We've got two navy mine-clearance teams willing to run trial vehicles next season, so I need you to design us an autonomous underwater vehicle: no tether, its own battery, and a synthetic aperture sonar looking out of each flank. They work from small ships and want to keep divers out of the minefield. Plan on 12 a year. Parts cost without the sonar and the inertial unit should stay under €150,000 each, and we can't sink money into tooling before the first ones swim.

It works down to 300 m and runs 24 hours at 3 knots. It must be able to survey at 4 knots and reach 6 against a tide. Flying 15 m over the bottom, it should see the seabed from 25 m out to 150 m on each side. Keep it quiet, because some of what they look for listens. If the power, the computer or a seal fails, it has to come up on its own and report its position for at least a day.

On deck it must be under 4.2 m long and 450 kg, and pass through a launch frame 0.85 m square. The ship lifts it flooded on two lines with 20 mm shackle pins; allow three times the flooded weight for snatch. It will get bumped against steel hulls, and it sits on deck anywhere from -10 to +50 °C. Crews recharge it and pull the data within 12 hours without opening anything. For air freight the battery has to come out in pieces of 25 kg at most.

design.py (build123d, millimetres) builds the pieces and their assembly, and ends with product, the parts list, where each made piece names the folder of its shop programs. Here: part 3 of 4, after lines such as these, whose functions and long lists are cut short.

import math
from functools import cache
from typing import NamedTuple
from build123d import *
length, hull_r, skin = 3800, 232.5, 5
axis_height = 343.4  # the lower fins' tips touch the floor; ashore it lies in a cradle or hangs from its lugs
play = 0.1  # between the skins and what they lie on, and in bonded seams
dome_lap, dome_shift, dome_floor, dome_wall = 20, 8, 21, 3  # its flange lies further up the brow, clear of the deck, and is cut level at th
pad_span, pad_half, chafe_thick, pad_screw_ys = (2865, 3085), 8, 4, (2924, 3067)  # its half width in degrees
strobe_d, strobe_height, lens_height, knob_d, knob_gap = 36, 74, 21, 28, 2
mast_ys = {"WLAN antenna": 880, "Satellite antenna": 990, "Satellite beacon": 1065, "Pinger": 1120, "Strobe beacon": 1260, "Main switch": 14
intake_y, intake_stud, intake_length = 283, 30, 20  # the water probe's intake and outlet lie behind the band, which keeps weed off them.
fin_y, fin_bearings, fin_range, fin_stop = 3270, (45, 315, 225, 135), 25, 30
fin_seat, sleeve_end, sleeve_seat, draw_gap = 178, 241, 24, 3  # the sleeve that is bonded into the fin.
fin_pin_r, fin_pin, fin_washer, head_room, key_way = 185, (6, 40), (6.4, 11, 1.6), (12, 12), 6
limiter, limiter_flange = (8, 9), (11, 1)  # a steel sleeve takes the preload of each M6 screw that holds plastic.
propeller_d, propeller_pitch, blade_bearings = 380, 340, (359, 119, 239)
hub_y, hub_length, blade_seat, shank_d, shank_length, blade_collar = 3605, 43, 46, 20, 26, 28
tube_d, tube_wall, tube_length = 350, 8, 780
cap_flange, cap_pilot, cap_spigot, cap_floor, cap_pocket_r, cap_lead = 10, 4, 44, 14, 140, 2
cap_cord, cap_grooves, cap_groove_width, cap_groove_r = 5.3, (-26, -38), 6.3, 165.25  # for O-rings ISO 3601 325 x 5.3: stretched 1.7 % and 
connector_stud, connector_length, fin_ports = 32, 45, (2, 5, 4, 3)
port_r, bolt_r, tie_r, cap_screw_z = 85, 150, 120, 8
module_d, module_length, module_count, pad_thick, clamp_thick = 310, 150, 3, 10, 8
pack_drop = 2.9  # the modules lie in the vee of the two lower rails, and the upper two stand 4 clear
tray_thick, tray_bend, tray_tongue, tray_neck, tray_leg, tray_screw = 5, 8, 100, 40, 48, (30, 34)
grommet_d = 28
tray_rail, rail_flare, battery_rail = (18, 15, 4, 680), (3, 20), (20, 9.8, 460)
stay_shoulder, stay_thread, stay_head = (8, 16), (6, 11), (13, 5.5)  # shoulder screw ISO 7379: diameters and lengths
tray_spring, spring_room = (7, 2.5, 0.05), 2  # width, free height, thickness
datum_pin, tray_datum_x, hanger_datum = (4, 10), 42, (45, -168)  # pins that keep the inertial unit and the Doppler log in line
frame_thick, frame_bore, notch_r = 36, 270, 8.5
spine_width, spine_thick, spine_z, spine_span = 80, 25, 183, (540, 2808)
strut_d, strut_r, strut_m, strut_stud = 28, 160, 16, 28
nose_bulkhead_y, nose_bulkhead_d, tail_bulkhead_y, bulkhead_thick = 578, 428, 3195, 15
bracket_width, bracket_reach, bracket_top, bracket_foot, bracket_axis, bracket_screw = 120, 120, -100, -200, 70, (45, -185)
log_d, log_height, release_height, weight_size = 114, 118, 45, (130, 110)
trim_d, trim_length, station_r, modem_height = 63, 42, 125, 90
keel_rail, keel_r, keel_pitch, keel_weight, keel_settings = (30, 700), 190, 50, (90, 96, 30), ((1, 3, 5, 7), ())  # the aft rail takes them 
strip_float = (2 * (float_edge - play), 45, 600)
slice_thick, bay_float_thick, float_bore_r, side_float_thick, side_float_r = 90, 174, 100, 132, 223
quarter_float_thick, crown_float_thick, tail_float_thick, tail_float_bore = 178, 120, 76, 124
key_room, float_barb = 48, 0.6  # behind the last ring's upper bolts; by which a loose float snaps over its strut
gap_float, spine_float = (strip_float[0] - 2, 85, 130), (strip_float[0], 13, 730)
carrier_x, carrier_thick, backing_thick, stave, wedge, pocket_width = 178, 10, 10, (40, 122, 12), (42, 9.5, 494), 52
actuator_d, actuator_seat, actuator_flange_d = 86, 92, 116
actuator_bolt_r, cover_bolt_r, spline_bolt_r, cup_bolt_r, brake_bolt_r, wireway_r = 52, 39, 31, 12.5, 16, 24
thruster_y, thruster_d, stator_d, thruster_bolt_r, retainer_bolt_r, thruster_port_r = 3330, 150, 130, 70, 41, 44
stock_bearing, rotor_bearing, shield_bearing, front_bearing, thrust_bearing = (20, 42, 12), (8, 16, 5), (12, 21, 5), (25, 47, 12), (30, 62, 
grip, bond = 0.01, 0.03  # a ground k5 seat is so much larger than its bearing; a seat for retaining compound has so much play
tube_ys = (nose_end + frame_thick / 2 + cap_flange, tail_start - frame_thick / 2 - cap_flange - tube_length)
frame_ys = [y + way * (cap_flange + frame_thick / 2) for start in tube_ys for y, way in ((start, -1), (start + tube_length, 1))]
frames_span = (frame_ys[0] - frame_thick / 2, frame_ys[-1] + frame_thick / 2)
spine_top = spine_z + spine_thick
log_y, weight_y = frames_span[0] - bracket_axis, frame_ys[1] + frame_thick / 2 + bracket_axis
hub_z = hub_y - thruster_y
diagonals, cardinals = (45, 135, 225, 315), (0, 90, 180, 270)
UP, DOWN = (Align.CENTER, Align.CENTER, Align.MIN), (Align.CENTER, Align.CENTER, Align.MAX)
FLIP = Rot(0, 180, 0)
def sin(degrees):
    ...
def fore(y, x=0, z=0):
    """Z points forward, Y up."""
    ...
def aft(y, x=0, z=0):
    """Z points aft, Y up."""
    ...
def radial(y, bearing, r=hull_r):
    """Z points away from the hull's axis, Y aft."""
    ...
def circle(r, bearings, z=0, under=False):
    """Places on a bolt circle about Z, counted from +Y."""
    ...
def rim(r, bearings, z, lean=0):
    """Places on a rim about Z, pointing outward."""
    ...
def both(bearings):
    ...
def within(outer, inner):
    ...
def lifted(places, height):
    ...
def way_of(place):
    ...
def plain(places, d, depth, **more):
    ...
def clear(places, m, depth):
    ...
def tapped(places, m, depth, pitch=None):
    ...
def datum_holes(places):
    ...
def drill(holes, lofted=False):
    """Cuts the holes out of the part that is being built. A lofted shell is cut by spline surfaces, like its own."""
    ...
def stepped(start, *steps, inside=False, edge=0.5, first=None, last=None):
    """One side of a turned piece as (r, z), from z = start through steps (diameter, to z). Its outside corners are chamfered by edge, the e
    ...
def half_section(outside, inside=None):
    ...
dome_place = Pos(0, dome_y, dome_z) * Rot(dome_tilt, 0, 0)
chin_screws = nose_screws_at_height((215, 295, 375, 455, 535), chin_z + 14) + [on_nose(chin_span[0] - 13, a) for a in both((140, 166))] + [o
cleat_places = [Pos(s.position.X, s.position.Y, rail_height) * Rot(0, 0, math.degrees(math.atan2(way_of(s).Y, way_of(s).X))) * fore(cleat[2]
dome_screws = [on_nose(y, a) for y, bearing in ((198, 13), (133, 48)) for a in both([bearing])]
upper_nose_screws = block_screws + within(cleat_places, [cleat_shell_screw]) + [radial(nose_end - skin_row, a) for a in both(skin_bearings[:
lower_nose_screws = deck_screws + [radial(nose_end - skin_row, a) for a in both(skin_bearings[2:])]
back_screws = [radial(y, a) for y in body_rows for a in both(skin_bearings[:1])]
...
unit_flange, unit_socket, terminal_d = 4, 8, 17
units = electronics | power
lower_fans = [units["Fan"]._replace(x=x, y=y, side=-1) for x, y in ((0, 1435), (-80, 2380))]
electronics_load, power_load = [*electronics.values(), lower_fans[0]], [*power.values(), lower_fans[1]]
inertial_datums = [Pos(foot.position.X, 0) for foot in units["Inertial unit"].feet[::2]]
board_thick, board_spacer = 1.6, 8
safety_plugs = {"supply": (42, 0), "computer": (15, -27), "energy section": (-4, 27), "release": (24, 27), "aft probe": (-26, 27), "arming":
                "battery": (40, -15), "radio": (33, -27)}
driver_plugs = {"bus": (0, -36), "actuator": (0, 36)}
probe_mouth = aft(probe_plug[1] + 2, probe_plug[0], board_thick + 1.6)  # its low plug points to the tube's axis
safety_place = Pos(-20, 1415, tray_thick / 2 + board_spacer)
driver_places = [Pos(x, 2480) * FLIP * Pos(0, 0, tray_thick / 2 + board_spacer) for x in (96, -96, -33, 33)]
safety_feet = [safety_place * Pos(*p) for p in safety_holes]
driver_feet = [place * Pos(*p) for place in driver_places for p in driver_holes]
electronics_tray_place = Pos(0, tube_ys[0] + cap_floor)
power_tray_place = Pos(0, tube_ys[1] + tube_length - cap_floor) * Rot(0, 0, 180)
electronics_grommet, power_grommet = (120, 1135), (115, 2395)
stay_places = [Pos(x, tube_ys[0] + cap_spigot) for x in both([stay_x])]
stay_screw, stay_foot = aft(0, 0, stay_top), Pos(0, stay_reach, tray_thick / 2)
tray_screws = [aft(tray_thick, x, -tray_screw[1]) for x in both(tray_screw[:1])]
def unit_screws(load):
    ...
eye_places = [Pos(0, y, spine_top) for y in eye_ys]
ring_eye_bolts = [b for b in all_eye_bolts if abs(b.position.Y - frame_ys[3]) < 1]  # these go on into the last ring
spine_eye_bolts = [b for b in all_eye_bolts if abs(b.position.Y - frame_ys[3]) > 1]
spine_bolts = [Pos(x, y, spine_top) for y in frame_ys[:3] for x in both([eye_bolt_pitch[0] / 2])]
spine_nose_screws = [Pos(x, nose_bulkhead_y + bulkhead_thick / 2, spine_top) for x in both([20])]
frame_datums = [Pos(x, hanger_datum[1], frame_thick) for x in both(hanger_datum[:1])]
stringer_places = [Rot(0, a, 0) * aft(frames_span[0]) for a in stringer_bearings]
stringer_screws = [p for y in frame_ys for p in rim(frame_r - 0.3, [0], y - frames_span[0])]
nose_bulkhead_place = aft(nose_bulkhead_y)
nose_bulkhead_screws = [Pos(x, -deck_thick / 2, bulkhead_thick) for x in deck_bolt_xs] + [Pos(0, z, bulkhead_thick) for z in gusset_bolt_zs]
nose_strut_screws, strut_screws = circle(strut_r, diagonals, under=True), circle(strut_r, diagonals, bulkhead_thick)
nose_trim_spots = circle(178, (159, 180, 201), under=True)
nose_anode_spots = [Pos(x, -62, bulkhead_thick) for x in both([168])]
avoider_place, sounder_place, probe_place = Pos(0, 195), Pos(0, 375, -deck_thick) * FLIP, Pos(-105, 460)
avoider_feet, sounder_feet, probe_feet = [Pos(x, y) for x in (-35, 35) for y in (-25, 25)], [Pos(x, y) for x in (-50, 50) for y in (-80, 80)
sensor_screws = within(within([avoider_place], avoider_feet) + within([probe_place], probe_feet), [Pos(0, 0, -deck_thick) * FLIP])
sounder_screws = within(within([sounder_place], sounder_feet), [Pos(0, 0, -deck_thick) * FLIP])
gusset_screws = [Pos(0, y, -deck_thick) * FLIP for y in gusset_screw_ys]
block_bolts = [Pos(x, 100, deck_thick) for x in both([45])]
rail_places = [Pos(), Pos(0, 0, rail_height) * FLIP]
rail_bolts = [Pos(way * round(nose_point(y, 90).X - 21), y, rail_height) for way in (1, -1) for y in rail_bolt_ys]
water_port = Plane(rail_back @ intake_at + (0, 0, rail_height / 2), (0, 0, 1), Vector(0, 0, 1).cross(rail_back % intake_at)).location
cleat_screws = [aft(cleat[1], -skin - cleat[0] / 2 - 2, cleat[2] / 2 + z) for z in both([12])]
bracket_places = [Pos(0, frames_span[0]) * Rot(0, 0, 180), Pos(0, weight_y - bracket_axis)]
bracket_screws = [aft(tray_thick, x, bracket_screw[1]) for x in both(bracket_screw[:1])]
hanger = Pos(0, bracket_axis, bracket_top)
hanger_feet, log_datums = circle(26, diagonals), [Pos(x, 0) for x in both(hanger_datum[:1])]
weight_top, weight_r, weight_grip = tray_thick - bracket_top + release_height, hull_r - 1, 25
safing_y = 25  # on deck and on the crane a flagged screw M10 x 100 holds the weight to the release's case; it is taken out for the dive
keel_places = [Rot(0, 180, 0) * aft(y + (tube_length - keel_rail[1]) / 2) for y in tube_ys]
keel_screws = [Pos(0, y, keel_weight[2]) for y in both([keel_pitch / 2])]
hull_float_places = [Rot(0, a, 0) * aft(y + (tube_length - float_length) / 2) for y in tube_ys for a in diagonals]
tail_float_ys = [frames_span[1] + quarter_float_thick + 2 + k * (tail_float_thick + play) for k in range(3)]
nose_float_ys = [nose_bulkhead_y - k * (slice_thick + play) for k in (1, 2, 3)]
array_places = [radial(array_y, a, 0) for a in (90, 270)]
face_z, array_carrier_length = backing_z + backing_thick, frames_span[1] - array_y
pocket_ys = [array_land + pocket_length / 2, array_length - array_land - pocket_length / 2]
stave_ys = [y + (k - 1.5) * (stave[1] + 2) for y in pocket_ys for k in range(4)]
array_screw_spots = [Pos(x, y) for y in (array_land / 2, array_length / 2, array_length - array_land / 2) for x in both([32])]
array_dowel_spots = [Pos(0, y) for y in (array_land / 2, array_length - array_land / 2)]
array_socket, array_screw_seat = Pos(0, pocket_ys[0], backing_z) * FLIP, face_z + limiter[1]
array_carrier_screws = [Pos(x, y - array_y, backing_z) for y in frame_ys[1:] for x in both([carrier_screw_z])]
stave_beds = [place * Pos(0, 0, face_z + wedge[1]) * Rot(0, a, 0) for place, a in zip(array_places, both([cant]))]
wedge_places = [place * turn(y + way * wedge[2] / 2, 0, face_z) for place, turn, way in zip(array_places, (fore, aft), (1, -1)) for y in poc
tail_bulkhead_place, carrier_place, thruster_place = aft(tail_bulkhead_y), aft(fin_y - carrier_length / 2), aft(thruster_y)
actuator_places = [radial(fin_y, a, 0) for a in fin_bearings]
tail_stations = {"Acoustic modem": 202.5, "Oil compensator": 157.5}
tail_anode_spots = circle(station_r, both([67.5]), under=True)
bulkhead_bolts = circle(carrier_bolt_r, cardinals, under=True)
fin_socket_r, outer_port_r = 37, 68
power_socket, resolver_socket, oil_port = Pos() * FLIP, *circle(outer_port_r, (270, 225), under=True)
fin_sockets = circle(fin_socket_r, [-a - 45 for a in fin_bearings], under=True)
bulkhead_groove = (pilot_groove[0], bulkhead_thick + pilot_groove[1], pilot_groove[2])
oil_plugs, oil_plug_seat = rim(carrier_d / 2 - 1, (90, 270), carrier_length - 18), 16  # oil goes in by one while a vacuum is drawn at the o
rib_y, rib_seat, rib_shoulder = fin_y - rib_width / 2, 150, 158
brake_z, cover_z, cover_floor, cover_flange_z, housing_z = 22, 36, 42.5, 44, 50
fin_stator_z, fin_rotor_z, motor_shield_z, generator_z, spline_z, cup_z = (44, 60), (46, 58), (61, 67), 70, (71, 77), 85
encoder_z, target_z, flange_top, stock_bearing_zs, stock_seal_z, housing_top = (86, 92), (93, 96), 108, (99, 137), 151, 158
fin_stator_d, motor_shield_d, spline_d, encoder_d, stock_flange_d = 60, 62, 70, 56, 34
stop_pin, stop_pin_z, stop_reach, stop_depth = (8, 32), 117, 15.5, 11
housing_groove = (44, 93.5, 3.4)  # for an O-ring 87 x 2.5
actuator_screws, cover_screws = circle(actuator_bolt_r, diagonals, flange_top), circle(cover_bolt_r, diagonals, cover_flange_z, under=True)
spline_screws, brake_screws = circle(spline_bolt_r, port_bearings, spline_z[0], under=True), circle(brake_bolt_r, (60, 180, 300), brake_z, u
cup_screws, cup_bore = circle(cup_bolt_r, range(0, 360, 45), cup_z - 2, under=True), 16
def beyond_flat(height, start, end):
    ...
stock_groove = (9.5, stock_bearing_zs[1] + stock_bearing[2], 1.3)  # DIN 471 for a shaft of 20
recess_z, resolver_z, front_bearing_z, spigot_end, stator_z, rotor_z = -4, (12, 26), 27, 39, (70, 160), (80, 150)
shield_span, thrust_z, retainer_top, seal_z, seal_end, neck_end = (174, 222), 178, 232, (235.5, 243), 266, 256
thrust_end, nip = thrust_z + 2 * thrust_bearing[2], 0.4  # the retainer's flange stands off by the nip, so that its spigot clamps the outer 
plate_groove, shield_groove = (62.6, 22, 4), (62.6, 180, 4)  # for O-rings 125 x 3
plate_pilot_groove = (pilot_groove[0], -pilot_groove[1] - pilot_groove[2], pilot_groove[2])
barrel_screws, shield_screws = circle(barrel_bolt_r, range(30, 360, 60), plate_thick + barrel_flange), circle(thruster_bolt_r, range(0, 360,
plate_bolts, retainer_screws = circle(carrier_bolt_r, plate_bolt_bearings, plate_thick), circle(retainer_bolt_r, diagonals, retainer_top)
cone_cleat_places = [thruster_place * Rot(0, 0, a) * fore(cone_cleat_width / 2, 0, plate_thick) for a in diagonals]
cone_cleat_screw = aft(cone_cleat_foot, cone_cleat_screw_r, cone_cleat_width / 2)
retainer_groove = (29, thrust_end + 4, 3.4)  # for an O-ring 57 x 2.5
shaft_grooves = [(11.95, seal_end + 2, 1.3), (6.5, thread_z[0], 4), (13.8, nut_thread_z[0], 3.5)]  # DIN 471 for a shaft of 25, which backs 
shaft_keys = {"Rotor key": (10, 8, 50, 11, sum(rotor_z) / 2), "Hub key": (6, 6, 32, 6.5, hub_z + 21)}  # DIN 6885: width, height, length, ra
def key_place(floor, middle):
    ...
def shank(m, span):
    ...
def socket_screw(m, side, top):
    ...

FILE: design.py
@cache
def make_stay_screw():
    """Its shoulder stands on z = 0."""
    top = stay_shoulder[1] + stay_head[1]
    return socket_screw(stay_thread[0], [*shank(*stay_thread), (stay_thread[0] / 2, 0), *stepped(0, stay_shoulder, (stay_head[0], top), edge=0)], top)


@cache
def set_screw(m, span):
    with BuildPart() as screw:
        revolve(half_section([*shank(m, span), (m / 2, 0)]), Axis.Z)
        with BuildSketch():
            RegularPolygon(m / 4, 6, major_radius=False)
        extrude(amount=-0.6 * m, mode=Mode.SUBTRACT)
    return screw.part


@cache
def rod(d, start, end):
    with BuildPart() as pin:
        revolve(half_section(stepped(start, (d, end), edge=0.6)), Axis.Z)
    return pin.part


@cache
def make_datum_pin():
    """Its grooved half lies under z = 0."""
    d, span = datum_pin
    with BuildPart() as pin:
        revolve(half_section(stepped(-span / 2, (d, 0), (d - 0.04, span / 2))), Axis.Z)
    return pin.part


@cache
def make_limiter():
    with BuildPart() as bush:
        revolve(half_section(stepped(0, limiter, (limiter_flange[0], limiter[1] + limiter_flange[1]), edge=0)), Axis.Z)
        Hole(3.1)
    return bush.part


@cache
def make_tray_spring():
    width, height, thick = tray_spring
    with BuildPart() as strip:  # the slits between its fingers aren't drawn
        with BuildSketch():
            Ellipse(width / 2, height)
            Ellipse(width / 2 - thick, height - thick, mode=Mode.SUBTRACT)
            split(bisect_by=Plane.ZX)
            Rectangle(width / 2, thick, align=Align.MIN)
        extrude(amount=tray_rail[3] - 2 * rail_flare[1])
    return strip.part


@cache
def sleeve(bore, d, start, end):
    with BuildPart() as ring:
        revolve(half_section([(d / 2, start), (d / 2, end)], [(bore / 2, start), (bore / 2, end)]), Axis.Z)
    return ring.part


@cache
def circlip(bore):
    with BuildPart() as clip:
        with BuildSketch():
            with Locations((0, -0.5)):
                Circle(bore / 2 + 2.2)
            with Locations((0, bore / 2 + 1)):
                RectangleRounded(9, 6, 1.5)
                Rectangle(1.5, 8, mode=Mode.SUBTRACT)
            Circle(bore / 2, mode=Mode.SUBTRACT)
        extrude(amount=1.2)
    return clip.part


@cache
def make_grommet():
    with BuildPart() as grommet:
        lip = tray_thick / 2
        revolve(half_section(stepped(-lip - 2, (grommet_d + 1.2, -lip), (grommet_d, lip), (grommet_d + 4, lip + 2), edge=0, first=1), stepped(-lip - 2, (21, lip + 2), inside=True, edge=1)), Axis.Z)
    return grommet.part


@cache
def lock_nut(m, flats, height):
    with BuildPart() as nut:
        with BuildSketch():
            RegularPolygon(flats / 2, 6, major_radius=False)
        extrude(amount=height)
        Cylinder(0.45 * flats, height + 0.3 * m, align=UP)
        Hole(m / 2)
    return nut.part


@cache
def o_ring(bore, cord):
    with BuildPart() as ring:
        Torus((bore + cord) / 2, cord / 2)
    return ring.part


def inner_ring(bore, d, width):
    return sleeve(bore, bore + 0.32 * (d - bore), 0, width)


def outer_ring(bore, d, width):
    return sleeve(bore + 0.32 * (d - bore) + 0.2, d, 0, width)


@cache
def feather_key(width, height, span):
    with BuildPart() as key:
        with BuildSketch():
            SlotOverall(span, width)
        extrude(amount=height)
    return key.part


# ---------------------------------------------------------------- bought units

@cache
def fitting(m, stud, flats, *steps, bore=0):
    """A round unit that screws in by a stud and is turned by a hexagon."""
    with BuildPart() as body:
        revolve(half_section(stepped(-stud, (m, 0), (flats - 1, flats / 3), *steps)), Axis.Z)
        with BuildSketch():
            RegularPolygon(flats / 2, 6, major_radius=False)
        extrude(amount=flats / 3)
        if bore:
            Hole(bore / 2)
    return body.part


@cache
def cased(name):
    unit = units[name]
    width, span, height = unit.size
    with BuildPart() as case:
        with BuildSketch():
            RectangleRounded(width, span, 4)
        extrude(amount=height)
        if span > 100:
            with Locations((0, 0, height / 2 + 2)), GridLocations(width, 12, 2, span // 12 - 2):
                Box(6, 6, height - 16, mode=Mode.SUBTRACT)
        Box(width + 26, span, unit_flange, align=UP)
        for k, (x, y) in enumerate(unit.sockets):
            with Locations((x, y, height)):
                Cylinder(terminal_d / 2 if k < unit.terminals else 6, unit_socket, align=UP)
        drill(clear(unit.feet, 4, unit_flange))
    return case.part


@cache
def make_inertial_unit():
    with BuildPart() as case:
        add(cased("Inertial unit"))
        drill(datum_holes(within(inertial_datums, [FLIP])))
    return case.part


diode, diode_height, diode_terminals = (76, 56, 8), 13, [(16, -16), (0, 17)]
diode_screws = [Pos(x, 0, diode[2]) for x in both(tray_screw[:1])]


@cache
def make_charge_diode():
    with BuildPart() as module:
        with BuildSketch():
            RectangleRounded(*diode[:2], 4)
        extrude(amount=diode[2])
        with Locations(*diode_terminals):
            Cylinder(terminal_d / 2, diode_height, align=UP)
        drill(clear(diode_screws, 6, diode[2]))
    return module.part


@cache
def make_strobe_lens():
    with BuildPart() as lens:
        Cylinder(strobe_d / 2, lens_height, align=UP)
        fillet(lens.edges().sort_by(Axis.Z)[-1], 14)
    return lens.part


@cache
def knob(height):
    with BuildPart() as body:
        add(fitting(12, 20, 24))
        with Locations((0, 0, 8)):
            Cylinder(knob_d / 2, height - 8, align=UP)
        fillet(body.edges().sort_by(Axis.Z)[-1], 10)
    return body.part


@cache
def make_fan():
    """The fans drive the air forward over each tray and aft under it, along the tube's wall, which the sea cools."""
    width, span, height = units["Fan"].size
    with BuildPart() as fan:
        add(cased("Fan"))
        with BuildSketch(Plane(fore(span / 2, 0, height / 2 + 1))):
            Circle(width / 2 - 4)
            Circle(width / 5, mode=Mode.SUBTRACT)
            for turn in range(0, 180, 20):
                Rectangle(width, 2, rotation=turn, mode=Mode.SUBTRACT)
        extrude(amount=span, mode=Mode.SUBTRACT)
    return fan.part


deck_socket_feet = [Pos(x, 0, tray_thick) for x in both(bracket_screw[:1])]
deck_socket_tails = [aft(24, x, 28) for x in both([18])]


@cache
def make_deck_socket():
    """Y is up; its two capped sockets look down through the belly skin."""
    with BuildPart() as box:
        Box(112, 30, tray_thick, align=UP)
        Box(70, 30, 42, align=UP)
        with Locations(*deck_socket_tails):
            Cylinder(6, 10, align=DOWN)
            with Locations((0, 0, -38)):
                Cylinder(12, 28, align=DOWN)
        drill(clear(deck_socket_feet, 8, tray_thick))
    return box.part


module_sockets, module_bore = [(50, 70), (-70, 50)], 56
module_threads = tapped(circle(tie_r, (90, 270), module_length), 8, 16)  # for the rods that draw it out


@cache
def make_battery_module():
    """The tapered plugs on its aft face find floating contacts in the next module."""
    with BuildPart() as module:
        revolve(half_section(stepped(0, (module_d, module_length), edge=1), stepped(0, (module_bore, module_length), inside=True, edge=4)), Axis.Z)
        with Locations(*module_sockets):
            Cylinder(12, unit_socket, align=UP, mode=Mode.SUBTRACT)
            with Locations((0, 0, module_length)):
                Cone(10, terminal_d / 2, unit_socket, align=UP)
        drill(plain(circle(tie_r, (0, 120, 240), module_length), 12, module_length) + module_threads)
    return module.part


def threads_up(feet, m, depth):
    return tapped([foot * FLIP for foot in feet], m, depth)


hanger_threads, avoider_threads, sounder_threads, probe_threads = threads_up(hanger_feet, 6, 13), threads_up(avoider_feet, 6, 13), threads_up(sounder_feet, 8, 18), threads_up(probe_feet, 6, 12)
release_thread = tapped([Pos(0, 0, release_height)], 12, 20) + tapped([Pos(0, safing_y, release_height)], 10, 22)
hanger_socket = 20


@cache
def make_doppler_log():
    with BuildPart() as log:
        revolve(half_section([(9, -hanger_socket), (9, 0), (log_d / 2, 0), (log_d / 2, log_height - 18), (12, log_height)]), Axis.Z)
        with Locations(*rim(34, diagonals, log_height - 9, 68)):
            Cylinder(19, 6)
        drill(hanger_threads + datum_holes(within(log_datums, [FLIP])))
    return log.part


@cache
def make_weight_release():
    """Its thread is a split nut, which opens and lets the weight fall with its bolt."""
    with BuildPart() as release:
        revolve(half_section(stepped(-hanger_socket, (18, 0), (72, release_height))), Axis.Z)
        drill(hanger_threads + release_thread)
    return release.part


avoider_socket, sounder_socket, probe_socket = aft(60, -35, 25), aft(125, -55, 35), aft(115, 0, 28)


@cache
def make_avoidance_sonar():
    with BuildPart() as sonar:
        Box(110, 90, 95, align=UP)
        with Locations((0, -10, 45)):
            Cylinder(52, 46, align=UP)
        with Locations(avoider_socket):
            Cylinder(9, 20, align=DOWN)
        drill(avoider_threads)
    return sonar.part


@cache
def make_multibeam_sounder():
    with BuildPart() as sounder:
        Box(150, 220, 75, align=UP)
        with Locations(fore(70, 0, 85)):
            Cylinder(72, 70)
        with Locations(fore(-40, 0, 90)):
            Cylinder(32, 130)
        with Locations(sounder_socket):
            Cylinder(9, 20, align=DOWN)
        drill(sounder_threads)
    return sounder.part


probe_ports = [fore(-118, x, probe_socket.position.Z) for x in both([11])]


@cache
def make_water_probe():
    """Its pump draws sea water through the starboard band rail, past its thermistor and cell, and out through the port rail, at the same pressure."""
    with BuildPart() as probe:
        with Locations(probe_socket, *probe_ports):
            Cylinder(8, 20, align=DOWN)
        with Locations(aft(0, 0, probe_socket.position.Z)):
            Cylinder(22, 200)
        with Locations(*probe_ports):
            Hole(3, 80)
        with Locations((0, -40, probe_socket.position.Z)):
            Box(30, 8, 8, mode=Mode.SUBTRACT)
        with Locations(*probe_feet):
            Box(24, 20, 20, align=UP)
        drill(probe_threads)
    return probe.part


compensator_place = tail_bulkhead_place * Rot(0, 0, -tail_stations["Oil compensator"]) * Pos(0, station_r) * FLIP
compensator_d, compensator_height = 86, 118  # 21 lie free ahead of it, to back out its stud of 14
compensator_outlet = Plane((0, 0, 70), z_dir=(compensator_place.inverse() * tail_bulkhead_place * oil_port).position).offset(compensator_d / 2 - 2).location
compensator_port = tapped([compensator_outlet], 8, 12)
ferrule_d, ferrule_end = 13, 30  # crimped on a hose of 6 x 10


@cache
def make_oil_compensator():
    """With the lower tail shell off and the hose tail out of its side, it unscrews and comes out downward."""
    with BuildPart() as body:
        add(fitting(12, 14, 36, (compensator_d, compensator_height)))
        with Locations(compensator_outlet):
            Cylinder(10, 3, align=UP, mode=Mode.SUBTRACT)
        drill(compensator_port)
    return body.part


@cache
def make_stave():
    with BuildPart() as block:
        Box(*stave, align=UP)
    return block.part


@cache
def make_thruster_rotor():
    width, height, _, floor, _ = shaft_keys["Rotor key"]
    with BuildPart() as rotor:
        add(sleeve(32 + bond, 76, *rotor_z))
        Box(floor + height + 0.3, width, 2 * rotor_z[1], align=(Align.MIN, Align.CENTER, Align.MIN), mode=Mode.SUBTRACT)
    return rotor.part


@cache
def make_circular_spline():
    with BuildPart() as spline:
        add(sleeve(53, spline_d, *spline_z))
        drill(clear(spline_screws, 3, spline_z[1] - spline_z[0]))
    return spline.part


@cache
def make_flexspline():
    with BuildPart() as cup:
        revolve(half_section([(26.3, spline_z[0]), (26.3, cup_z)], stepped(spline_z[0], (51, cup_z - 2), (cup_bore, cup_z), edge=0)), Axis.Z)
        drill(clear(cup_screws, 4, 2))
    return cup.part


@cache
def flatted(bore, d, flat, start, end):
    """A hub whose bore has a flat."""
    with BuildPart() as hub:
        add(sleeve(bore, d, start, end))
        add(beyond_flat(flat + bond, start, end))
    return hub.part


@cache
def make_fin_brake():
    with BuildPart() as brake:
        add(sleeve(22, 39, brake_z, cover_z))
        drill(clear(brake_screws, 3, cover_z - brake_z))
    return brake.part


junction, junction_y = (22, 10, 8), 26


@cache
def make_micro_connector():
    with BuildPart() as block:
        with Locations((0, junction_y, cover_z)):
            Box(*junction, align=DOWN)
    return block.part


@cache
def make_bearing_nut():
    with BuildPart() as nut:
        revolve(half_section(stepped(0, (38, 1.5), (45, 9))), Axis.Z)
        Hole(thrust_bearing[0] / 2)
        with PolarLocations(22.5, 4):
            Box(4, 5, 20, mode=Mode.SUBTRACT)
    return nut.part


# ---------------------------------------------------------------- where each copy stands, about the hull's axis

def port(cap, k):
    """Port k of a cap, counted from the top toward port; Z points out of the housing."""
    return cap_places[cap] * circle(port_r, [port_bearings[k] * (-1) ** cap], cap_top)[0]


def on_actuators(*heights):
    return [place * Pos(0, 0, z) for place in actuator_places for z in heights]


def in_groove(place, size):
    return place * Pos(0, 0, size[1] + size[2] / 2)


def on_tail_bulkhead(name):
    return within([tail_bulkhead_place], circle(station_r, [tail_stations[name]], under=True))


hub_place = Rot(0, blade_bearings[0], 0) * aft(hub_y)
shaft_place = hub_place * Pos(0, 0, -hub_z)
frame_places = lifted(cap_places, cap_flange)
hanger_places = [place * hanger * FLIP * Pos(0, 0, tray_thick) for place in bracket_places]
probe_places = within(cap_places, [probe_spot])
nose_trim = within([nose_bulkhead_place], nose_trim_spots)
mid_bay_y = mid_bay - bay_float_thick / 2
wired_ports = [(0, 1, 2, 5, 6, 7), (0, 1, 2, 4, 5, 6, 7), (0, 1, 3, 6, 7), (0, 1, 2, 3, 4, 5, 6)]  # cap by cap
keel_weight_places = [place * rim(keel_r, [0], k * keel_pitch)[0] for place, ks in zip(keel_places, keel_settings) for k in ks]
deck_socket_place = frame_places[2] * Pos(0, bracket_screw[1], frame_thick)
tray_rail_places = [Rot(0, a, 0) * turn(tube_ys[0] + (tube_length + way * tray_rail[3]) / 2) for a, turn, way in ((90, aft, -1), (270, fore, 1))]
diode_place = cap_places[2] * Pos(0, -tray_screw[1], -cap_floor) * FLIP
clamp_place = aft(clamp_y, 0, -pack_drop)
here = [Pos()]

places = {
    **dict.fromkeys(["Upper nose shell", "Lower nose shell", "Chin window", "Window rim", "Dorsal fairing", "Back skin", "Fore belly skin", "Aft belly skin", "Upper tail shell",
                     "Lower tail shell", "Tail cone", "Tail fairing", "Spine", "Nose deck", "Nose block", "Nose gusset"], here),
    "Flank skin": [Pos(), FLIP],
    "Dome": [dome_place],
    "Band": here,
    "Band rail": rail_places,
    "Forward lug": eye_places[:1],
    "Aft lug": eye_places[1:],
    "Nose screw": lower_nose_screws + upper_nose_screws,
    "Window screw": chin_screws,
    "Skin screw": back_screws + within([Pos(), FLIP], flank_screws) + belly_screws + tail_screws + cone_screws,
    "Fairing screw": lifted(fairing_screws, skin + play),
    "Fairing nut": within(lifted(fairing_screws, -skin - 0.05), [FLIP]),
    "Dome screw": dome_screws,
    "Dome nut": within(lifted(dome_screws, -dome_inset - dome_wall - 0.05), [FLIP]),
    "Chafe pad": pad_places,
    "Pad screw": within(pad_places, lifted(pad_screws, chafe_thick)),

    "Pad nut": within(pad_places, within(lifted(pad_screws, -skin - 0.05), [FLIP])),
    "Shell cleat": cleat_places,
    "Cleat screw": within(cleat_places, cleat_screws),
    "Tail fairing screw": lifted(hump_screws, hump_seat),
    "Band bolt": band_bolts,
    "Rail bolt": rail_bolts,
    "Eye bolt": spine_eye_bolts,
    "Long eye bolt": ring_eye_bolts,

    "Pressure tube": [aft(y) for y in tube_ys],
    "End cap": cap_places,
    "Cap O-ring": [place * Pos(0, 0, z + cap_groove_width / 2) for place in cap_places for z in cap_grooves],
    "Cap screw": within(cap_places, cap_screws),
    "Cap dowel": within(cap_places, circle(bolt_r, [dowel_bearing], cap_flange - 9)),
    "Bulkhead connector": [port(cap, k) for cap, ks in enumerate(wired_ports) for k in ks] + within([tail_bulkhead_place], [*fin_sockets, resolver_socket]),
    "Arming switch": [port(0, 4)],
    "Blanking plug": [port(2, 2), port(2, 4), port(2, 5)],
    "Vent plug": [port(1, 3), port(3, 7)],
    "Depth sensor": [port(0, 3)],
    "Leak probe": probe_places,
    "Probe screw": within(probe_places, [Pos(x, 0, board_thick) for x in both([probe_screw_x])]),
    "Tray rail": tray_rail_places,
    "Tray spring": within(tray_rail_places, [Pos(slot_top, slot_mouth + tray_spring[0] / 2 + 0.5, rail_flare[1]) * Rot(0, 0, 90)]),
    "Battery rail": [Rot(0, a, 0) * aft(module_y) for a in diagonals],
    "Battery pad": [aft(tube_ys[1] + cap_spigot)],
    "Battery module": [aft(module_y + k * module_length, 0, -pack_drop) for k in range(module_count)],
    "Battery clamp": [clamp_place],
    "Charge diode": [diode_place],
    "Diode screw": within([diode_place], diode_screws),
    "Tie rod": within(cap_places[2:3], lifted(tie_spots, 508)),
    "Tie nut": within([clamp_place], circle(tie_r, (0, 120, 240), clamp_thick)),
    "Electronics tray": [electronics_tray_place],
    "Tray stay": stay_places,
    "Stay screw": within(stay_places, [stay_screw]),
    "Stay foot screw": within(stay_places, [stay_foot * Pos(0, 0, -tray_thick) * FLIP]),
    "Power tray": [power_tray_place],
    "Grommet": [Pos(*electronics_grommet), Pos(*power_grommet)],
    "Tray screw": within([electronics_tray_place, power_tray_place], tray_screws),
    **{name: [unit.place] for name, unit in units.items()},
    "Fan": [fan.place for fan in (units["Fan"], *lower_fans)],
    "Unit screw": unit_screws(electronics_load + power_load),
    "Datum pin": (within(cap_places[:1], floor_datums) + within([units["Inertial unit"].place], inertial_datums) + within(frame_places[:1], frame_datums)
                  + within(hanger_places[:1], log_datums)),
    "Safety board": [safety_place],
    "Fin driver board": driver_places,
    "Board spacer": lifted(safety_feet + driver_feet, -board_spacer),
    "Board screw": lifted(safety_feet + driver_feet, board_thick),

    "Ring frame": frame_places,
    "Ring bolt": within(frame_places, circle(bolt_r, cap_bolt_bearings, frame_thick - 14)),
    "Spine bolt": spine_bolts,
    "Spine screw": spine_nose_screws,
    "Stringer": stringer_places,
    "Stringer screw": within(stringer_places, stringer_screws),
    "Nose strut": within(frame_places[:1], circle(strut_r, diagonals, frame_thick)),
    "Tail strut": within(frame_places[3:], circle(strut_r, diagonals, frame_thick)),
    "Strut screw": within([nose_bulkhead_place], nose_strut_screws) + within([tail_bulkhead_place], strut_screws),
    "Nose bulkhead": [nose_bulkhead_place],
    "Deck bolt": within([nose_bulkhead_place], nose_bulkhead_screws) + block_bolts,
    "Gusset screw": gusset_screws,
    "Hanger bracket": bracket_places,
    "Bracket bolt": within(bracket_places, bracket_screws),
    "Hanger screw": within(bracket_places, within([hanger], hanger_feet)),
    "Doppler log": hanger_places[:1],
    "Weight release": hanger_places[1:],
    "Drop weight": [radial(weight_y, 180, 0)],
    "Weight bolt": [radial(weight_y, 180, weight_top + weight_grip)],
    "Trim weight": nose_trim + lifted(nose_trim, trim_length),
    "Trim bolt": lifted(nose_trim, 2 * trim_length),
    "Keel rail": keel_places,
    "Keel weight": keel_weight_places,
    "Keel screw": within(keel_weight_places, keel_screws),
    "Deck socket": [deck_socket_place],
    "Socket bolt": within([deck_socket_place], deck_socket_feet),
    "Anode": within([nose_bulkhead_place], nose_anode_spots) + within([tail_bulkhead_place], tail_anode_spots),
    "Hull float": hull_float_places,
    "Strip float": [Rot(0, a, 0) * aft(tube_ys[0] + 20, 0, (tube_d + strip_float[1]) / 2 + play) for a in (90, 270)],
    "Spine float": [aft(frame_ys[2] + frame_thick / 2, 0, spine_top + play + spine_float[1] / 2)],
    "Side float": [Rot(0, a, 0) * fore(frames_span[0] - 1) for a in diagonals[::3]],
    "Bay float": [Rot(0, a, 0) * end for a, end in zip(diagonals[::3], (aft(mid_bay_y), fore(mid_bay_y + bay_float_thick)))],
    "Gap float": [aft(mid_bay_y, 0, spine_z - play - gap_float[1] / 2)],
    "Quarter float": [Rot(0, -a, 0) * aft(frames_span[1] + 1) for a in cardinals[1:]],
    "Crown float": [aft(frames_span[1] + key_room)],
    "Shoulder float": [Rot(0, a, 0) * aft(tail_float_ys[-1] + tail_float_thick + play) for a in (90, 270, 0)],
    "Tail float": [Rot(0, a, 0) * aft(y) for y in tail_float_ys for a in (0, 180)],
    "Nose float": [place for y in nose_float_ys for place in (aft(y), fore(y + slice_thick))],
    "Avoidance sonar": [avoider_place],
    "Multibeam sounder": [sounder_place],
    "Water probe": [probe_place],
    "Water fitting": within(rail_places, [water_port]),
    "Sensor screw": sensor_screws,
    "Sounder screw": sounder_screws,
    **{name: [Pos(0, y, spine_top)] for name, y in mast_ys.items()},
    "Acoustic modem": on_tail_bulkhead("Acoustic modem"),
    "Strobe lens": [Pos(0, mast_ys["Strobe beacon"], spine_top + strobe_height)],
    "Oil compensator": [compensator_place],

    **dict.fromkeys(["Array carrier", "Array backing", "Array face"], array_places),
    "Stave wedge": wedge_places,
    "Transmitter stave": within(stave_beds, [Pos(0, stave_ys[0])]),
    "Receiver stave": within(stave_beds, [Pos(0, y) for y in stave_ys[1:]]),
    "Array connector": within(array_places, [array_socket]),
    "Array dowel": within(array_places, lifted(array_dowel_spots, carrier_x)),
    "Array sleeve": within(array_places, lifted(array_screw_spots, face_z)),
    "Array screw": within(array_places, lifted(array_screw_spots, array_screw_seat + limiter_flange[1])),
    "Carrier screw": within(array_places, array_carrier_screws),

    "Tail bulkhead": [tail_bulkhead_place],
    "Fin carrier": [carrier_place],
    "Tail bolt": within([tail_bulkhead_place], bulkhead_bolts) + within([thruster_place], plate_bolts),
    "Carrier O-ring": [in_groove(tail_bulkhead_place, bulkhead_groove), in_groove(thruster_place, plate_pilot_groove)],
    "Oil plug": within([carrier_place], oil_plugs),
    "Oil nipple": [tail_bulkhead_place * oil_port, compensator_place * compensator_outlet],
    "Thruster connector": [tail_bulkhead_place * power_socket],
    "Tail rib": [Rot(0, a, 0) * aft(rib_y) for a in cardinals],
    "Rib screw": [radial(fin_y, a, rib_seat) for a in cardinals],

    **dict.fromkeys(["Right fin half", "Left fin half", "Fin stock", "Actuator housing", "Motor cover", "Rotor shaft", "Fin motor stator", "Fin motor rotor", "Circular spline", "Flexspline", "Wave generator",
                     "Encoder stator", "Encoder rotor", "Motor shield", "Fin brake", "Brake hub", "Micro connector"], actuator_places),
    **dict.fromkeys(["Stock bearing inner", "Stock bearing outer"], on_actuators(*stock_bearing_zs)),
    **dict.fromkeys(["Rotor bearing inner", "Rotor bearing outer"], on_actuators(cover_floor - rotor_bearing[2])),
    **dict.fromkeys(["Shield bearing inner", "Shield bearing outer"], on_actuators(motor_shield_z[0])),
    "Stock circlip": on_actuators(stock_groove[1]),
    "Stock seal": on_actuators(stock_seal_z),
    "Actuator O-ring": [in_groove(place, housing_groove) for place in actuator_places],
    "Stop pin": within(actuator_places, [aft(-stop_pin[1] / 2, 0, stop_pin_z)]),
    "Fin pin": within(actuator_places, [aft(-fin_pin[1] / 2, 0, fin_pin_r)]),
    "Fin sleeve": actuator_places,
    "Fin washer": on_actuators(sleeve_end),
    "Fin screw": on_actuators(sleeve_end + fin_washer[2]),
    "Actuator screw": within(actuator_places, actuator_screws),
    "Cover screw": within(actuator_places, cover_screws),
    "Spline screw": within(actuator_places, spline_screws),
    "Flexspline screw": within(actuator_places, cup_screws),
    "Brake screw": within(actuator_places, brake_screws),
    "Generator washer": on_actuators(spline_z[1]),
    "Generator screw": on_actuators(spline_z[1] + 1),

    **dict.fromkeys(["Thruster plate", "Thruster housing", "End shield", "Bearing retainer", "Thruster stator", "Resolver stator", "Seal seat"], [thruster_place]),
    **dict.fromkeys(["Propeller shaft", "Thruster rotor", "Resolver rotor", "Seal head"], [shaft_place]),
    **dict.fromkeys(["Front bearing inner", "Front bearing outer"], lifted([thruster_place], front_bearing_z)),
    **dict.fromkeys(["Thrust bearing inner", "Thrust bearing outer"], [thruster_place * Pos(0, 0, thrust_z + z) for z in (0, thrust_bearing[2])]),
    "Bearing nut": lifted([thruster_place], thrust_end),
    "Seal washer": lifted([thruster_place], seal_end),
    **{name: [shaft_place * key_place(*size[3:])] for name, size in shaft_keys.items()},
    "Shaft circlip": lifted([thruster_place], shaft_grooves[0][1]),
    "Thruster O-ring": [in_groove(thruster_place, size) for size in (plate_groove, shield_groove)],
    "Retainer O-ring": [in_groove(thruster_place, retainer_groove)],
    "Thruster screw": within([thruster_place], shield_screws),
    "Flange screw": within([thruster_place], barrel_screws),
    "Cone cleat": cone_cleat_places,
    "Cone cleat screw": within(cone_cleat_places, [cone_cleat_screw]),
    "Retainer screw": within([thruster_place], retainer_screws),
    "Propeller hub": [hub_place],
    "Blade": [radial(hub_y + hub_length / 2, a, 0) for a in blade_bearings],
    "Blade pin": [Rot(0, a, 0) * aft(hub_y + 1.5, 0, blade_pin_r) for a in blade_bearings],
    **dict.fromkeys(["Propeller washer", "Spinner"], lifted([hub_place], hub_length)),
    "Propeller nut": lifted([hub_place], hub_length + 3),
    "Spinner screw": within(lifted([hub_place], hub_length), spinner_lock),
}


def fitted(name, piece):
    return [Pos(0, 0, axis_height) * place * piece for place in places[name]]


# ---------------------------------------------------------------- cables
# A cable holds all its cores, the return too, except where single cores are drawn; the ties that hold it to trays and struts aren't drawn

core_10, core_6 = 7, 5  # single cores in silicone: 10 mm2 behind the fuse of 60 A, 6 mm2 for charging and for the thruster's phases
twin, charge_lead, phase_lead = 8, 12, 14  # sheathed: 2 x 2.5 mm2 behind a fuse of 15 A, 2 x 4 mm2, 3 x 6 mm2

def spot(point):
    return [round(v, 2) for v in Vector(point) + (0, 0, axis_height)]


def heading(way):
    return [round(v, 5) for v in Vector(way)]


def cable(d, *corners, finish="black rubber"):
    """A cable along straight runs, its corners rounded to 3.4 diameters."""
    corners = [Vector(c) for c in corners]
    ways = [(b - a).normalized() for a, b in zip(corners, corners[1:])]
    through = [(corners[0], ways[0])]
    for corner, before, after in zip(corners[1:], ways, ways[1:]):
        cut = 3.4 * d * math.tan(math.radians(before.get_angle(after) / 2))
        through += [(corner - before * cut, before), (corner + after * cut, after)] if cut > 0.3 else []
    return {"d": d, "finish": finish, "through": [["hull", spot(p), heading(way)] for p, way in [*through, (corners[-1], ways[-1])]]}


def lead(place, start, run):
    """Two points along the Z of a socket."""
    return [(place * Pos(0, 0, z)).position for z in (start, start + run)]


def wet(cap, k, run=30):
    return lead(port(cap, k), connector_length, run)


def dry(cap, k, run=32):
    return lead(port(cap, k), -connector_stud, -run)


def riser(point, level):
    return [point, Vector(point.X, point.Y, level)]


def socket(name, k, level):
    return terminal(units[name], k, level)


def terminal(unit, k, level):
    return riser((unit.place * Pos(*unit.sockets[k], unit.size[2] + unit_socket)).position, level)


def plug(board, at, level):
    return riser((board * Pos(*at, board_thick)).position, level)


def probe_lead(cap, run):
    return lead(probe_places[cap] * probe_mouth, 0, run)


def link(d, start, end, *between, **more):
    return cable(d, *start, *between, *end[::-1], **more)


def cores(count, d, start, end, *between, finish="red rubber"):
    """Single cores side by side, across the plane of their first bend."""
    corners = [Vector(c) for c in (*start, *between, *end[::-1])]
    ways = [(b - a).normalized() for a, b in zip(corners, corners[1:])]
    shifts = [ways[0].cross(ways[1]).normalized() * (d + 0.2)]
    for before, after in zip(ways, [*ways[1:], ways[-1]]):
        shifts.append(shifts[-1] - before * (shifts[-1].dot(before + after) / before.dot(before + after)))
    return [cable(d, *[corner + shift * (k - (count - 1) / 2) for corner, shift in zip(corners, shifts)], finish=finish) for k in range(count)]


def looped(d, start, end, x, **more):
    """A lead from the electronics tray to the far cap, coming back at x. It pays out until its plug has left the tube with the tray."""
    top = start[1]
    turn = (top.Y + end[0].Y - tube_length) / 2
    return link(d, start, end, (top.X, turn, top.Z), (x, turn, top.Z), (x, end[1].Y, top.Z), **more)


def electronics_cables():
    top, low = 78, -102
    down = [[(electronics_grommet[0] + x, electronics_grommet[1] + y, z) for z in (top, low)] for x, y in ((-6, -3), (5, -4), (0, 6))]
    return [
        link(4, dry(0, 0), socket("Radio unit", 0, 78.5)),
        link(4, dry(0, 7), socket("Radio unit", 1, 78.5)),
        link(4, dry(0, 1), socket("Inertial unit", 1, 130), (70, 890, 130)),
        link(4, dry(0, 6, 240), socket("Vehicle computer", 0, top), (-78, 1080, top)),
        *[link(4, dry(0, k, 18), socket("Payload computer", k - 2, low), (port(0, k).position.X, 870, low)) for k in (2, 3, 5)],
        link(4, socket("Radio unit", 2, 56), socket("Vehicle computer", 1, 86), (-88, 915, 56), (-88, 1080, 86)),
        link(4, socket("Inertial unit", 0, 130), socket("Vehicle computer", 2, 130)),
        looped(4, socket("Vehicle computer", 3, 118), dry(1, 6), -88),
        link(4, socket("Vehicle computer", 4, top), plug(safety_place, safety_plugs["computer"], top)),
        link(4, socket("Vehicle computer", 5, top), socket("Network switch", 0, top)),
        link(5, socket("Vehicle computer", 6, 86), socket("Converter", 1, 86), finish="red rubber"),
        link(4, socket("Converter", 2, 60), plug(safety_place, safety_plugs["supply"], 60), finish="red rubber"),
        looped(twin, socket("Converter", 0, 116), dry(1, 1), 42, finish="red rubber"),
        link(3, socket("Converter", 5, 104), socket("Fan", 0, 104), finish="red rubber"),
        link(3, socket("Converter", 6, 50), terminal(lower_fans[0], 0, -104), (105, 1488, 50), (105, 1488, -10), (20, 1488, -30), (20, 1488, -104), finish="red rubber"),
        link(3, dry(0, 4, 34), plug(safety_place, safety_plugs["arming"], 40), (-145, 825, -45), (-145, 825, 40), (-145, 1350, 40), (-42, 1350, 40)),
        link(3, probe_lead(0, 14), plug(safety_place, safety_plugs["fore probe"], 32), (-85, 820, -115), (-140, 820, -45), (-140, 820, 32), (-140, 1344, 32), (-61, 1344, 32)),
        link(5, socket("Emergency battery", 0, 106), plug(safety_place, safety_plugs["battery"], 106), finish="red rubber"),
        link(4, socket("Radio unit", 3, 64), plug(safety_place, safety_plugs["radio"], 64), (84, 915, 64), (84, 1245, 64), (30, 1275, 64), finish="red rubber"),
        link(4, socket("Network switch", 1, top), socket("Payload computer", 5, low), *down[0]),
        link(5, socket("Converter", 4, top), socket("Payload computer", 6, low), (132, 1300, top), *down[1], finish="red rubber"),
        link(5, socket("Converter", 3, top), socket("Sonar electronics", 1, low), *down[2], finish="red rubber"),
        link(4, socket("Payload computer", 4, low), socket("Sonar electronics", 0, low)),
        *[looped(6, socket("Sonar electronics", s, -115), dry(1, k), x) for s, k, x in ((2, 2, 98), (3, 5, -98))],
        looped(4, socket("Payload computer", 7, -130), dry(1, 4), -60),
        looped(4, plug(safety_place, safety_plugs["energy section"], 136), dry(1, 7), -75),
        looped(4, plug(safety_place, safety_plugs["release"], 140), dry(1, 0), 36),
        looped(3, plug(safety_place, safety_plugs["aft probe"], 125), probe_lead(1, 20), -10),
    ]


def energy_cables():
    """Each lead from the pack lies in a loop over or under the power tray, and pays out until the whole tray stands outside the tube. There its shrouded plug is pulled."""
    top = 82
    last = places["Battery module"][-1]

    def out_of_pack(x, z, behind, aside, level):
        return [(x, clamp_y + behind, z), (aside, clamp_y + behind, level)]

    def through_pack(k, *arch):
        x, _, z = port(2, k).position * (13 / port_r)
        start, corner = dry(2, k, 28)
        return [start, corner, (x, corner.Y, z - pack_drop), *out_of_pack(x, z - pack_drop, *arch)]

    def on_module(k, run):
        return lead(last * Pos(*module_sockets[k]), module_length + unit_socket, run)

    def loop(start, end, turn, back=None):
        """It runs aft to the station turn, and comes forward again over its terminal, or from back."""
        out = Vector(start[-1])
        x, z = back or (end[1].X, end[1].Z)
        return start, end, (out.X, turn, out.Z), (x, turn, z)
    diode_in, diode_out = (lead(diode_place * Pos(*at), diode_height, 19) for at in diode_terminals)
    alarms = [lead(port(2, 7) * Pos(x, 0), -connector_stud, -18) for x in both([4.5])]
    return [
        *cores(2, core_10, *loop(on_module(0, 30), socket("Fuse block", 0, 100), 2552)),
        *cores(2, core_6, *loop([diode_out[0], *out_of_pack(0, diode_out[0].Z, 32, -18, 140)], socket("Fuse block", 2, 110), 2500, (-62, 132))),
        link(twin, *loop(through_pack(1, 22, 50, 112), socket("Main contactor", 3, 112), 2515), finish="red rubber"),
        link(4, *loop(through_pack(0, 22, -25, 153), socket("Fuse block", 3, 120), 2480, (-58, 146))),
        link(4, *loop(through_pack(7, 12, 72, 128), socket("Drive contactor", 2, 130), 2480)),
        link(4, *loop(through_pack(6, 40, 10, 152), socket("Battery master", 0, 122), 2545)),
        link(4, *loop([*on_module(1, 24), (95, clamp_y + 32, 112)], socket("Battery master", 1, 104), 2550)),
        link(3, probe_lead(2, 25), alarms[1], (-50, alarms[1][1].Y, -60)),
        link(3, probe_lead(3, 20), alarms[0], *[(x, y, -123) for x, y in ((0, 2370), (25, 2370), (25, 2500), (50, 2500), (50, clamp_y + 14))], (-16, clamp_y + 14, -60),
             *[(-16, y, -12) for y in (clamp_y + 14, alarms[0][1].Y)]),
        *cores(2, core_10, socket("Fuse block", 1, 100), socket("Main contactor", 0, 100)),
        *cores(2, core_10, socket("Main contactor", 1, top), socket("Drive contactor", 0, top)),
        *cores(2, core_10, socket("Drive contactor", 1, top), socket("Thruster drive", 0, top)),
        *cores(3, core_6, socket("Thruster drive", 1, 78.5), dry(3, 0, 10), finish="orange rubber"),
        *cores(2, core_6, dry(2, 3, 28), diode_in),
        link(twin, socket("Drive contactor", 3, top), socket("Drive bus", 4, -66), (*power_grommet, top), (*power_grommet, -66), finish="red rubber"),
        link(4, socket("Main contactor", 2, 86), socket("Fuse block", 4, 86)),
        link(4, socket("Battery master", 2, 55), socket("Thruster drive", 3, 55)),
        link(3, socket("Battery master", 3, 48), socket("Drive bus", 5, -58), (0, 2556, 48), (62, 2562, 20), (62, 2562, -58)),
        link(3, socket("Battery master", 5, 45), terminal(lower_fans[1], 0, -104), (-145, 2490, 45), (-145, 2440, -50), (-108, 2420, -104), finish="red rubber"),
        link(4, socket("Thruster drive", 2, 60), dry(3, 1, 12), (78, 2548, 60)),
        link(4, socket("Battery master", 4, 52), dry(3, 6, 15), (-78, 2540, 52)),
        *[link(4, socket("Drive bus", s, -48), plug(board, driver_plugs["bus"], -48), finish="red rubber") for s, board in enumerate(driver_places)],
        *[link(5, plug(board, driver_plugs["actuator"], port(3, k).position.Z), dry(3, k, 15), finish="orange rubber") for k, board in zip(fin_ports, driver_places)],
    ]


def hull_cables():
    def from_mast(name, way, *round_about):
        z, y = spine_top + 13, frames_span[0] - 50
        return [(0, mast_ys[name] - 12, z), *[(x, at, z) for x, at in round_about], (6 * way, 790, z), (6 * way, y, z), (48 * way, y, z), (32.5 * way, y, 78.5)]
    charge, data = (lead(deck_socket_place * tail, 0, rise) for tail, rise in zip(deck_socket_tails, (165, 82.5)))
    outlet, intake = places["Water fitting"]
    inlet, switch, over = wet(2, 3, 98), wet(2, 0, 18), spine_top + 13
    return [
        link(charge_lead, charge, inlet, (charge[1].X, inlet[1].Y, charge[1].Z)),
        link(7, data, wet(1, 4, 40)),
        cable(5, *from_mast("Satellite antenna", 1, (0, 960), (26, 915), (26, 850)), wet(0, 0)[0]),
        cable(5, *from_mast("WLAN antenna", -1, (0, 840)), wet(0, 7)[0]),
        link(6, lead(hanger_places[0], -hanger_socket, -30), wet(0, 1, 50)),
        link(8, lead(sounder_place * sounder_socket, 0, 110), wet(0, 2)),
        link(8, lead(avoider_place * avoider_socket, 0, 40), wet(0, 5), (-60, 400, 25), (-60, 610, 25)),
        link(6, lead(probe_place * probe_socket, 0, 40), wet(0, 6)),
        link(8, lead(intake, intake_length, 39), [(probe_place * probe_ports[1]).position], finish="clear"),
        link(8, lead(outlet, intake_length, 40), lead(probe_place * probe_ports[0], 0, 42), (-30, 300, 38), finish="clear"),
        *[cable(8, wet(1, k)[0], wet(2, k)[0]) for k in (1, 6, 7)],
        *[link(7, lead(place, connector_length, 30), wet(1, k, 35)) for place, k in zip(places["Array connector"], (2, 5))],
        link(5, lead(hanger_places[1], -hanger_socket, -30), wet(1, 0, 50)),
        link(4, [(0, mast_ys["Main switch"] + knob_d / 2, over), (0, switch[1].Y, over)], switch),
    ]


def array_cables():
    """A pair of ribbons from stave to stave, and another through the wedge to the connector."""
    runs = [[bed * Pos(x, y, stave[2] / 2) for y in (a + stave[1] / 2, b - stave[1] / 2)] for bed in stave_beds for a, b in zip(stave_ys, stave_ys[1:]) for x in both([4])]
    runs += [[place * Pos(0, pocket_ys[0] + y, z) for z in (face_z, face_z + wedge[1])] for place in array_places for y in both([3])]
    return [cable(1.5, *[end.position for end in run], finish="grey plastic") for run in runs]


def tail_cables():
    def along_tail(k, run=30):
        x, _, z = port(3, k).position * 0.6
        return [*wet(3, k, run), (x, tail_float_ys[0] - 40, z), (x, 2900, z)]

    def on_bulkhead(place):
        return lead(tail_bulkhead_place * place, connector_length, 40)
    modem = [lead(places["Acoustic modem"][0] * Pos(x, 0), modem_height, 25) for x in (-15, 15)]
    gap, turn = tail_float_ys[0] - 6, modem[0][1].Y
    return [
        *[link(8, along_tail(k), on_bulkhead(place)) for k, place in zip(fin_ports, fin_sockets)],
        link(phase_lead, along_tail(0, 40), on_bulkhead(power_socket)),
        link(5, along_tail(1), on_bulkhead(resolver_socket), (50, 3050, 12)),
        link(6, along_tail(6), modem[0], (-54, 2940, -14), (-36, 2980, -43), (-5, 3020, -54), (8, turn, -52)),
        link(4, [(0, mast_ys["Modem transducer"] + knob_d / 2, spine_top + 12), (0, gap, spine_top + 12)], modem[1], (0, gap, 20), (20, 2900, -15), (24, 3000, -49), (24, turn, -52)),
        link(10, lead(places["Oil nipple"][0], ferrule_end, compensator_outlet.position.Z - ferrule_end), lead(places["Oil nipple"][1], ferrule_end, 0)[:1], finish="clear"),
    ]


def oil_cables():
    """The thruster is plugged in through the actuators' open seats. Each actuator's lead is long enough to be plugged before the actuator goes in."""
    def on(place, *corners):
        return [(place * Pos(*corner)).position for corner in corners]
    side, z, corner = junction[0] / 2, cover_z - junction[2] / 2, fin_socket_r * sin(45)
    socket_y, outside = tail_bulkhead_y + connector_stud - fin_y, actuator_d / 2 + 1.5
    leads = [(4, [(corner, socket_y, corner), (corner, -28, corner), (-corner, -28, corner), (-corner, junction_y, z), (-side, junction_y, z)]),
             (2.5, [(wireway_r, 0, fin_stator_z[0]), (wireway_r, 0, z), (wireway_r, junction_y, z), (side, junction_y, z)]),  # motor and Hall sensors
             (1.5, [(0, encoder_d / 2, encoder_z[0] + 1), (0, outside, encoder_z[0] - 1), (0, outside, z), (0, junction_y + junction[1] / 2, z)]),  # encoder
             (1.5, [(0, 19.5, brake_z + 2), (0, junction_y, cover_z - junction[2])])]  # brake
    runs = [cable(d, *on(place, *path), finish="orange rubber") for place in actuator_places for d, path in leads]
    front, r = tail_bulkhead_y + connector_stud - thruster_y, thruster_port_r
    phases = on(thruster_place, (0, 0, front), (0, 0, -50), (0, -r, -12), (0, -r, stator_z[0]))
    resolver = on(thruster_place, (-outer_port_r, 0, front), (-outer_port_r, 0, -24), (-14, 0, -14), (-14, 0, resolver_z[0]))
    return runs + cores(3, core_6, phases, [], finish="orange rubber") + [cable(3, *resolver)]


# ---------------------------------------------------------------- lists for the product

def each(name, share=0, of=1):
    """The names of a piece's copies, or of one of several equal shares of them."""
    count = len(places[name]) // of
    return [f"{name}-{share * count + k + 1}" for k in range(count)]


def place_of(copy):
    name, _, number = copy.rpartition("-")
    return places[name][int(number) - 1]


def nearest(name, y, reach):
    return [copy for copy in each(name) if abs(place_of(copy).position.Y - y) < reach]


def put(copies, travel=60, way=None):
    """Steps that bring the copies in from that way, or each along its own Z; a negative travel turns the way round."""
    steps = {}
    for copy in [copies] if isinstance(copies, str) else copies:
        steps.setdefault(tuple(heading(Vector(way or way_of(place_of(copy))) * math.copysign(1, travel))), []).append(copy)
    return [{"put": names, "from": list(way), "travel": abs(travel)} for way, names in steps.items()]


def aside(name, first, steps, travel, way):
    return [{"group": name, "steps": [{"put": [first]}, *steps]}, *put(f"@{name}", travel, way)]


FORE, AFT, ABOVE, BELOW = (0, -1, 0), (0, 1, 0), (0, 0, 1), (0, 0, -1)


def cap_steps(k, inside, travel):
    y = cap_places[k].position.Y
    fittings = [copy for name in ("Bulkhead connector", "Blanking plug", "Vent plug", "Depth sensor", "Arming switch", "Cap dowel", "Leak probe") for copy in nearest(name, y, 50)]
    steps = put(each("Cap O-ring", k, 4), -50) + put(fittings) + put(nearest("Probe screw", y, 50)) + inside
    return aside(f"cap {k + 1}", f"End cap-{k + 1}", steps, travel, tuple(way_of(cap_places[k]))) + put(each("Cap screw", k, 4))


def ring_steps(*ks):
    return [step for k in ks for step in put(f"Ring frame-{k + 1}") + put(each("Ring bolt", k, 4))]


def tray_steps(tray, k, board, pins=(), stays=()):
    y = tube_ys[k] + tube_length / 2
    return (put(pins[:2]) + put(f"{tray}-1", 60, (AFT, FORE)[k]) + put(each("Tray screw", k, 2)) + list(stays) + put(each("Grommet", k, 2)) + put(pins[2:])
            + put([copy for name in units for copy in nearest(name, y, 400)]) + put(nearest("Unit screw", y, 400), 120)
            + put(nearest("Board spacer", y, 400)) + put(each(board)) + put(nearest("Board screw", y, 400)))


def hanger_steps(k, unit, pins=()):
    return (put(pins[:2]) + put(f"Hanger bracket-{k + 1}", 60, (FORE, AFT)[k]) + put(each("Bracket bolt", k, 2), 140) + put(pins[2:]) + put(unit, 120)
            + put(each("Hanger screw", k, 2)))


def array_steps(k):
    way = tuple(way_of(array_places[k]))
    inside = put(f"Array connector-{k + 1}") + put(each("Stave wedge", k, 2), 60, way) + put(each("Transmitter stave", k, 2) + each("Receiver stave", k, 2)) + put(f"Array face-{k + 1}")
    return (put(f"Array carrier-{k + 1}", 80) + put(each("Carrier screw", k, 2), 80) + put(each("Array dowel", k, 2), 80)
            + aside(f"array {k + 1}", f"Array backing-{k + 1}", inside, 120, way) + put(each("Array sleeve", k, 2)) + put(each("Array screw", k, 2)))


def actuator_steps(k):
    def my(*names):
        return [copy for name in names for copy in each(name, k, 4)]
    n, out = k + 1, tuple(way_of(actuator_places[k]))
    low_bearing, high_bearing = ([f"Stock bearing {ring}-{2 * k + j}" for ring in ("inner", "outer")] for j in (1, 2))
    motor = (put(my("Rotor bearing inner", "Rotor bearing outer")) + put(my("Fin motor stator")) + put(my("Rotor shaft")) + put(my("Fin motor rotor"))
             + aside(f"shield {n}", f"Motor shield-{n}", put(my("Shield bearing inner", "Shield bearing outer"), -20), 40, out)
             + put(my("Wave generator")) + put(my("Generator washer")) + put(my("Generator screw")) + put(my("Fin brake", "Brake hub"), -30) + put(my("Brake screw")) + put(my("Micro connector"), -30))
    stock = put(my("Encoder rotor"), -20) + put(low_bearing, 200) + put(my("Stop pin"), 40)
    steps = (put(my("Actuator O-ring"), -60) + aside(f"stock {n}", f"Fin stock-{n}", stock, -240, out) + put(high_bearing, 150) + put(my("Stock circlip"), 150) + put(my("Stock seal"), 150)
             + put(my("Encoder stator"), -60) + put(my("Flexspline"), -60) + put(my("Flexspline screw")) + put(my("Circular spline"), -60) + put(my("Spline screw"))
             + aside(f"motor {n}", f"Motor cover-{n}", motor, -60, out) + put(my("Cover screw")))
    return aside(f"actuator {n}", f"Actuator housing-{n}", steps, 200, out) + put(my("Actuator screw"), 100)

def thruster_steps():
    def bearing(name, k):
        return [f"{name} bearing {ring}-{k}" for ring in ("inner", "outer")]
    shield = put("Thruster O-ring-2", -30) + put(bearing("Thrust", 1)) + put(bearing("Thrust", 2))
    shaft = (put(["Rotor key-1"]) + put("Thruster rotor-1", -160) + put(bearing("Front", 1), -40) + put("Resolver rotor-1", -30) + aside("end shield", "End shield-1", shield, 220, AFT)
             + put("Bearing nut-1", 180))
    steps = (put("Thruster O-ring-1") + put("Carrier O-ring-2", -30) + put("Resolver stator-1") + aside("stator", "Thruster housing-1", put("Thruster stator-1", 140), 60, AFT)
             + put(each("Flange screw"), 190) + aside("propeller shaft", "Propeller shaft-1", shaft, 200, AFT) + put(each("Thruster screw"), 80)
             + aside("gland", "Bearing retainer-1", put("Retainer O-ring-1", -30) + put("Seal seat-1"), 180, AFT) + put(each("Retainer screw"))
             + put("Seal head-1", 150) + put("Seal washer-1", 130) + put("Shaft circlip-1", 130))
    return aside("thruster", "Thruster plate-1", steps, 80, AFT) + put(each("Tail bolt", 1, 2)) + put(each("Cone cleat"), 60, AFT) + put(each("Cone cleat screw"), 90)
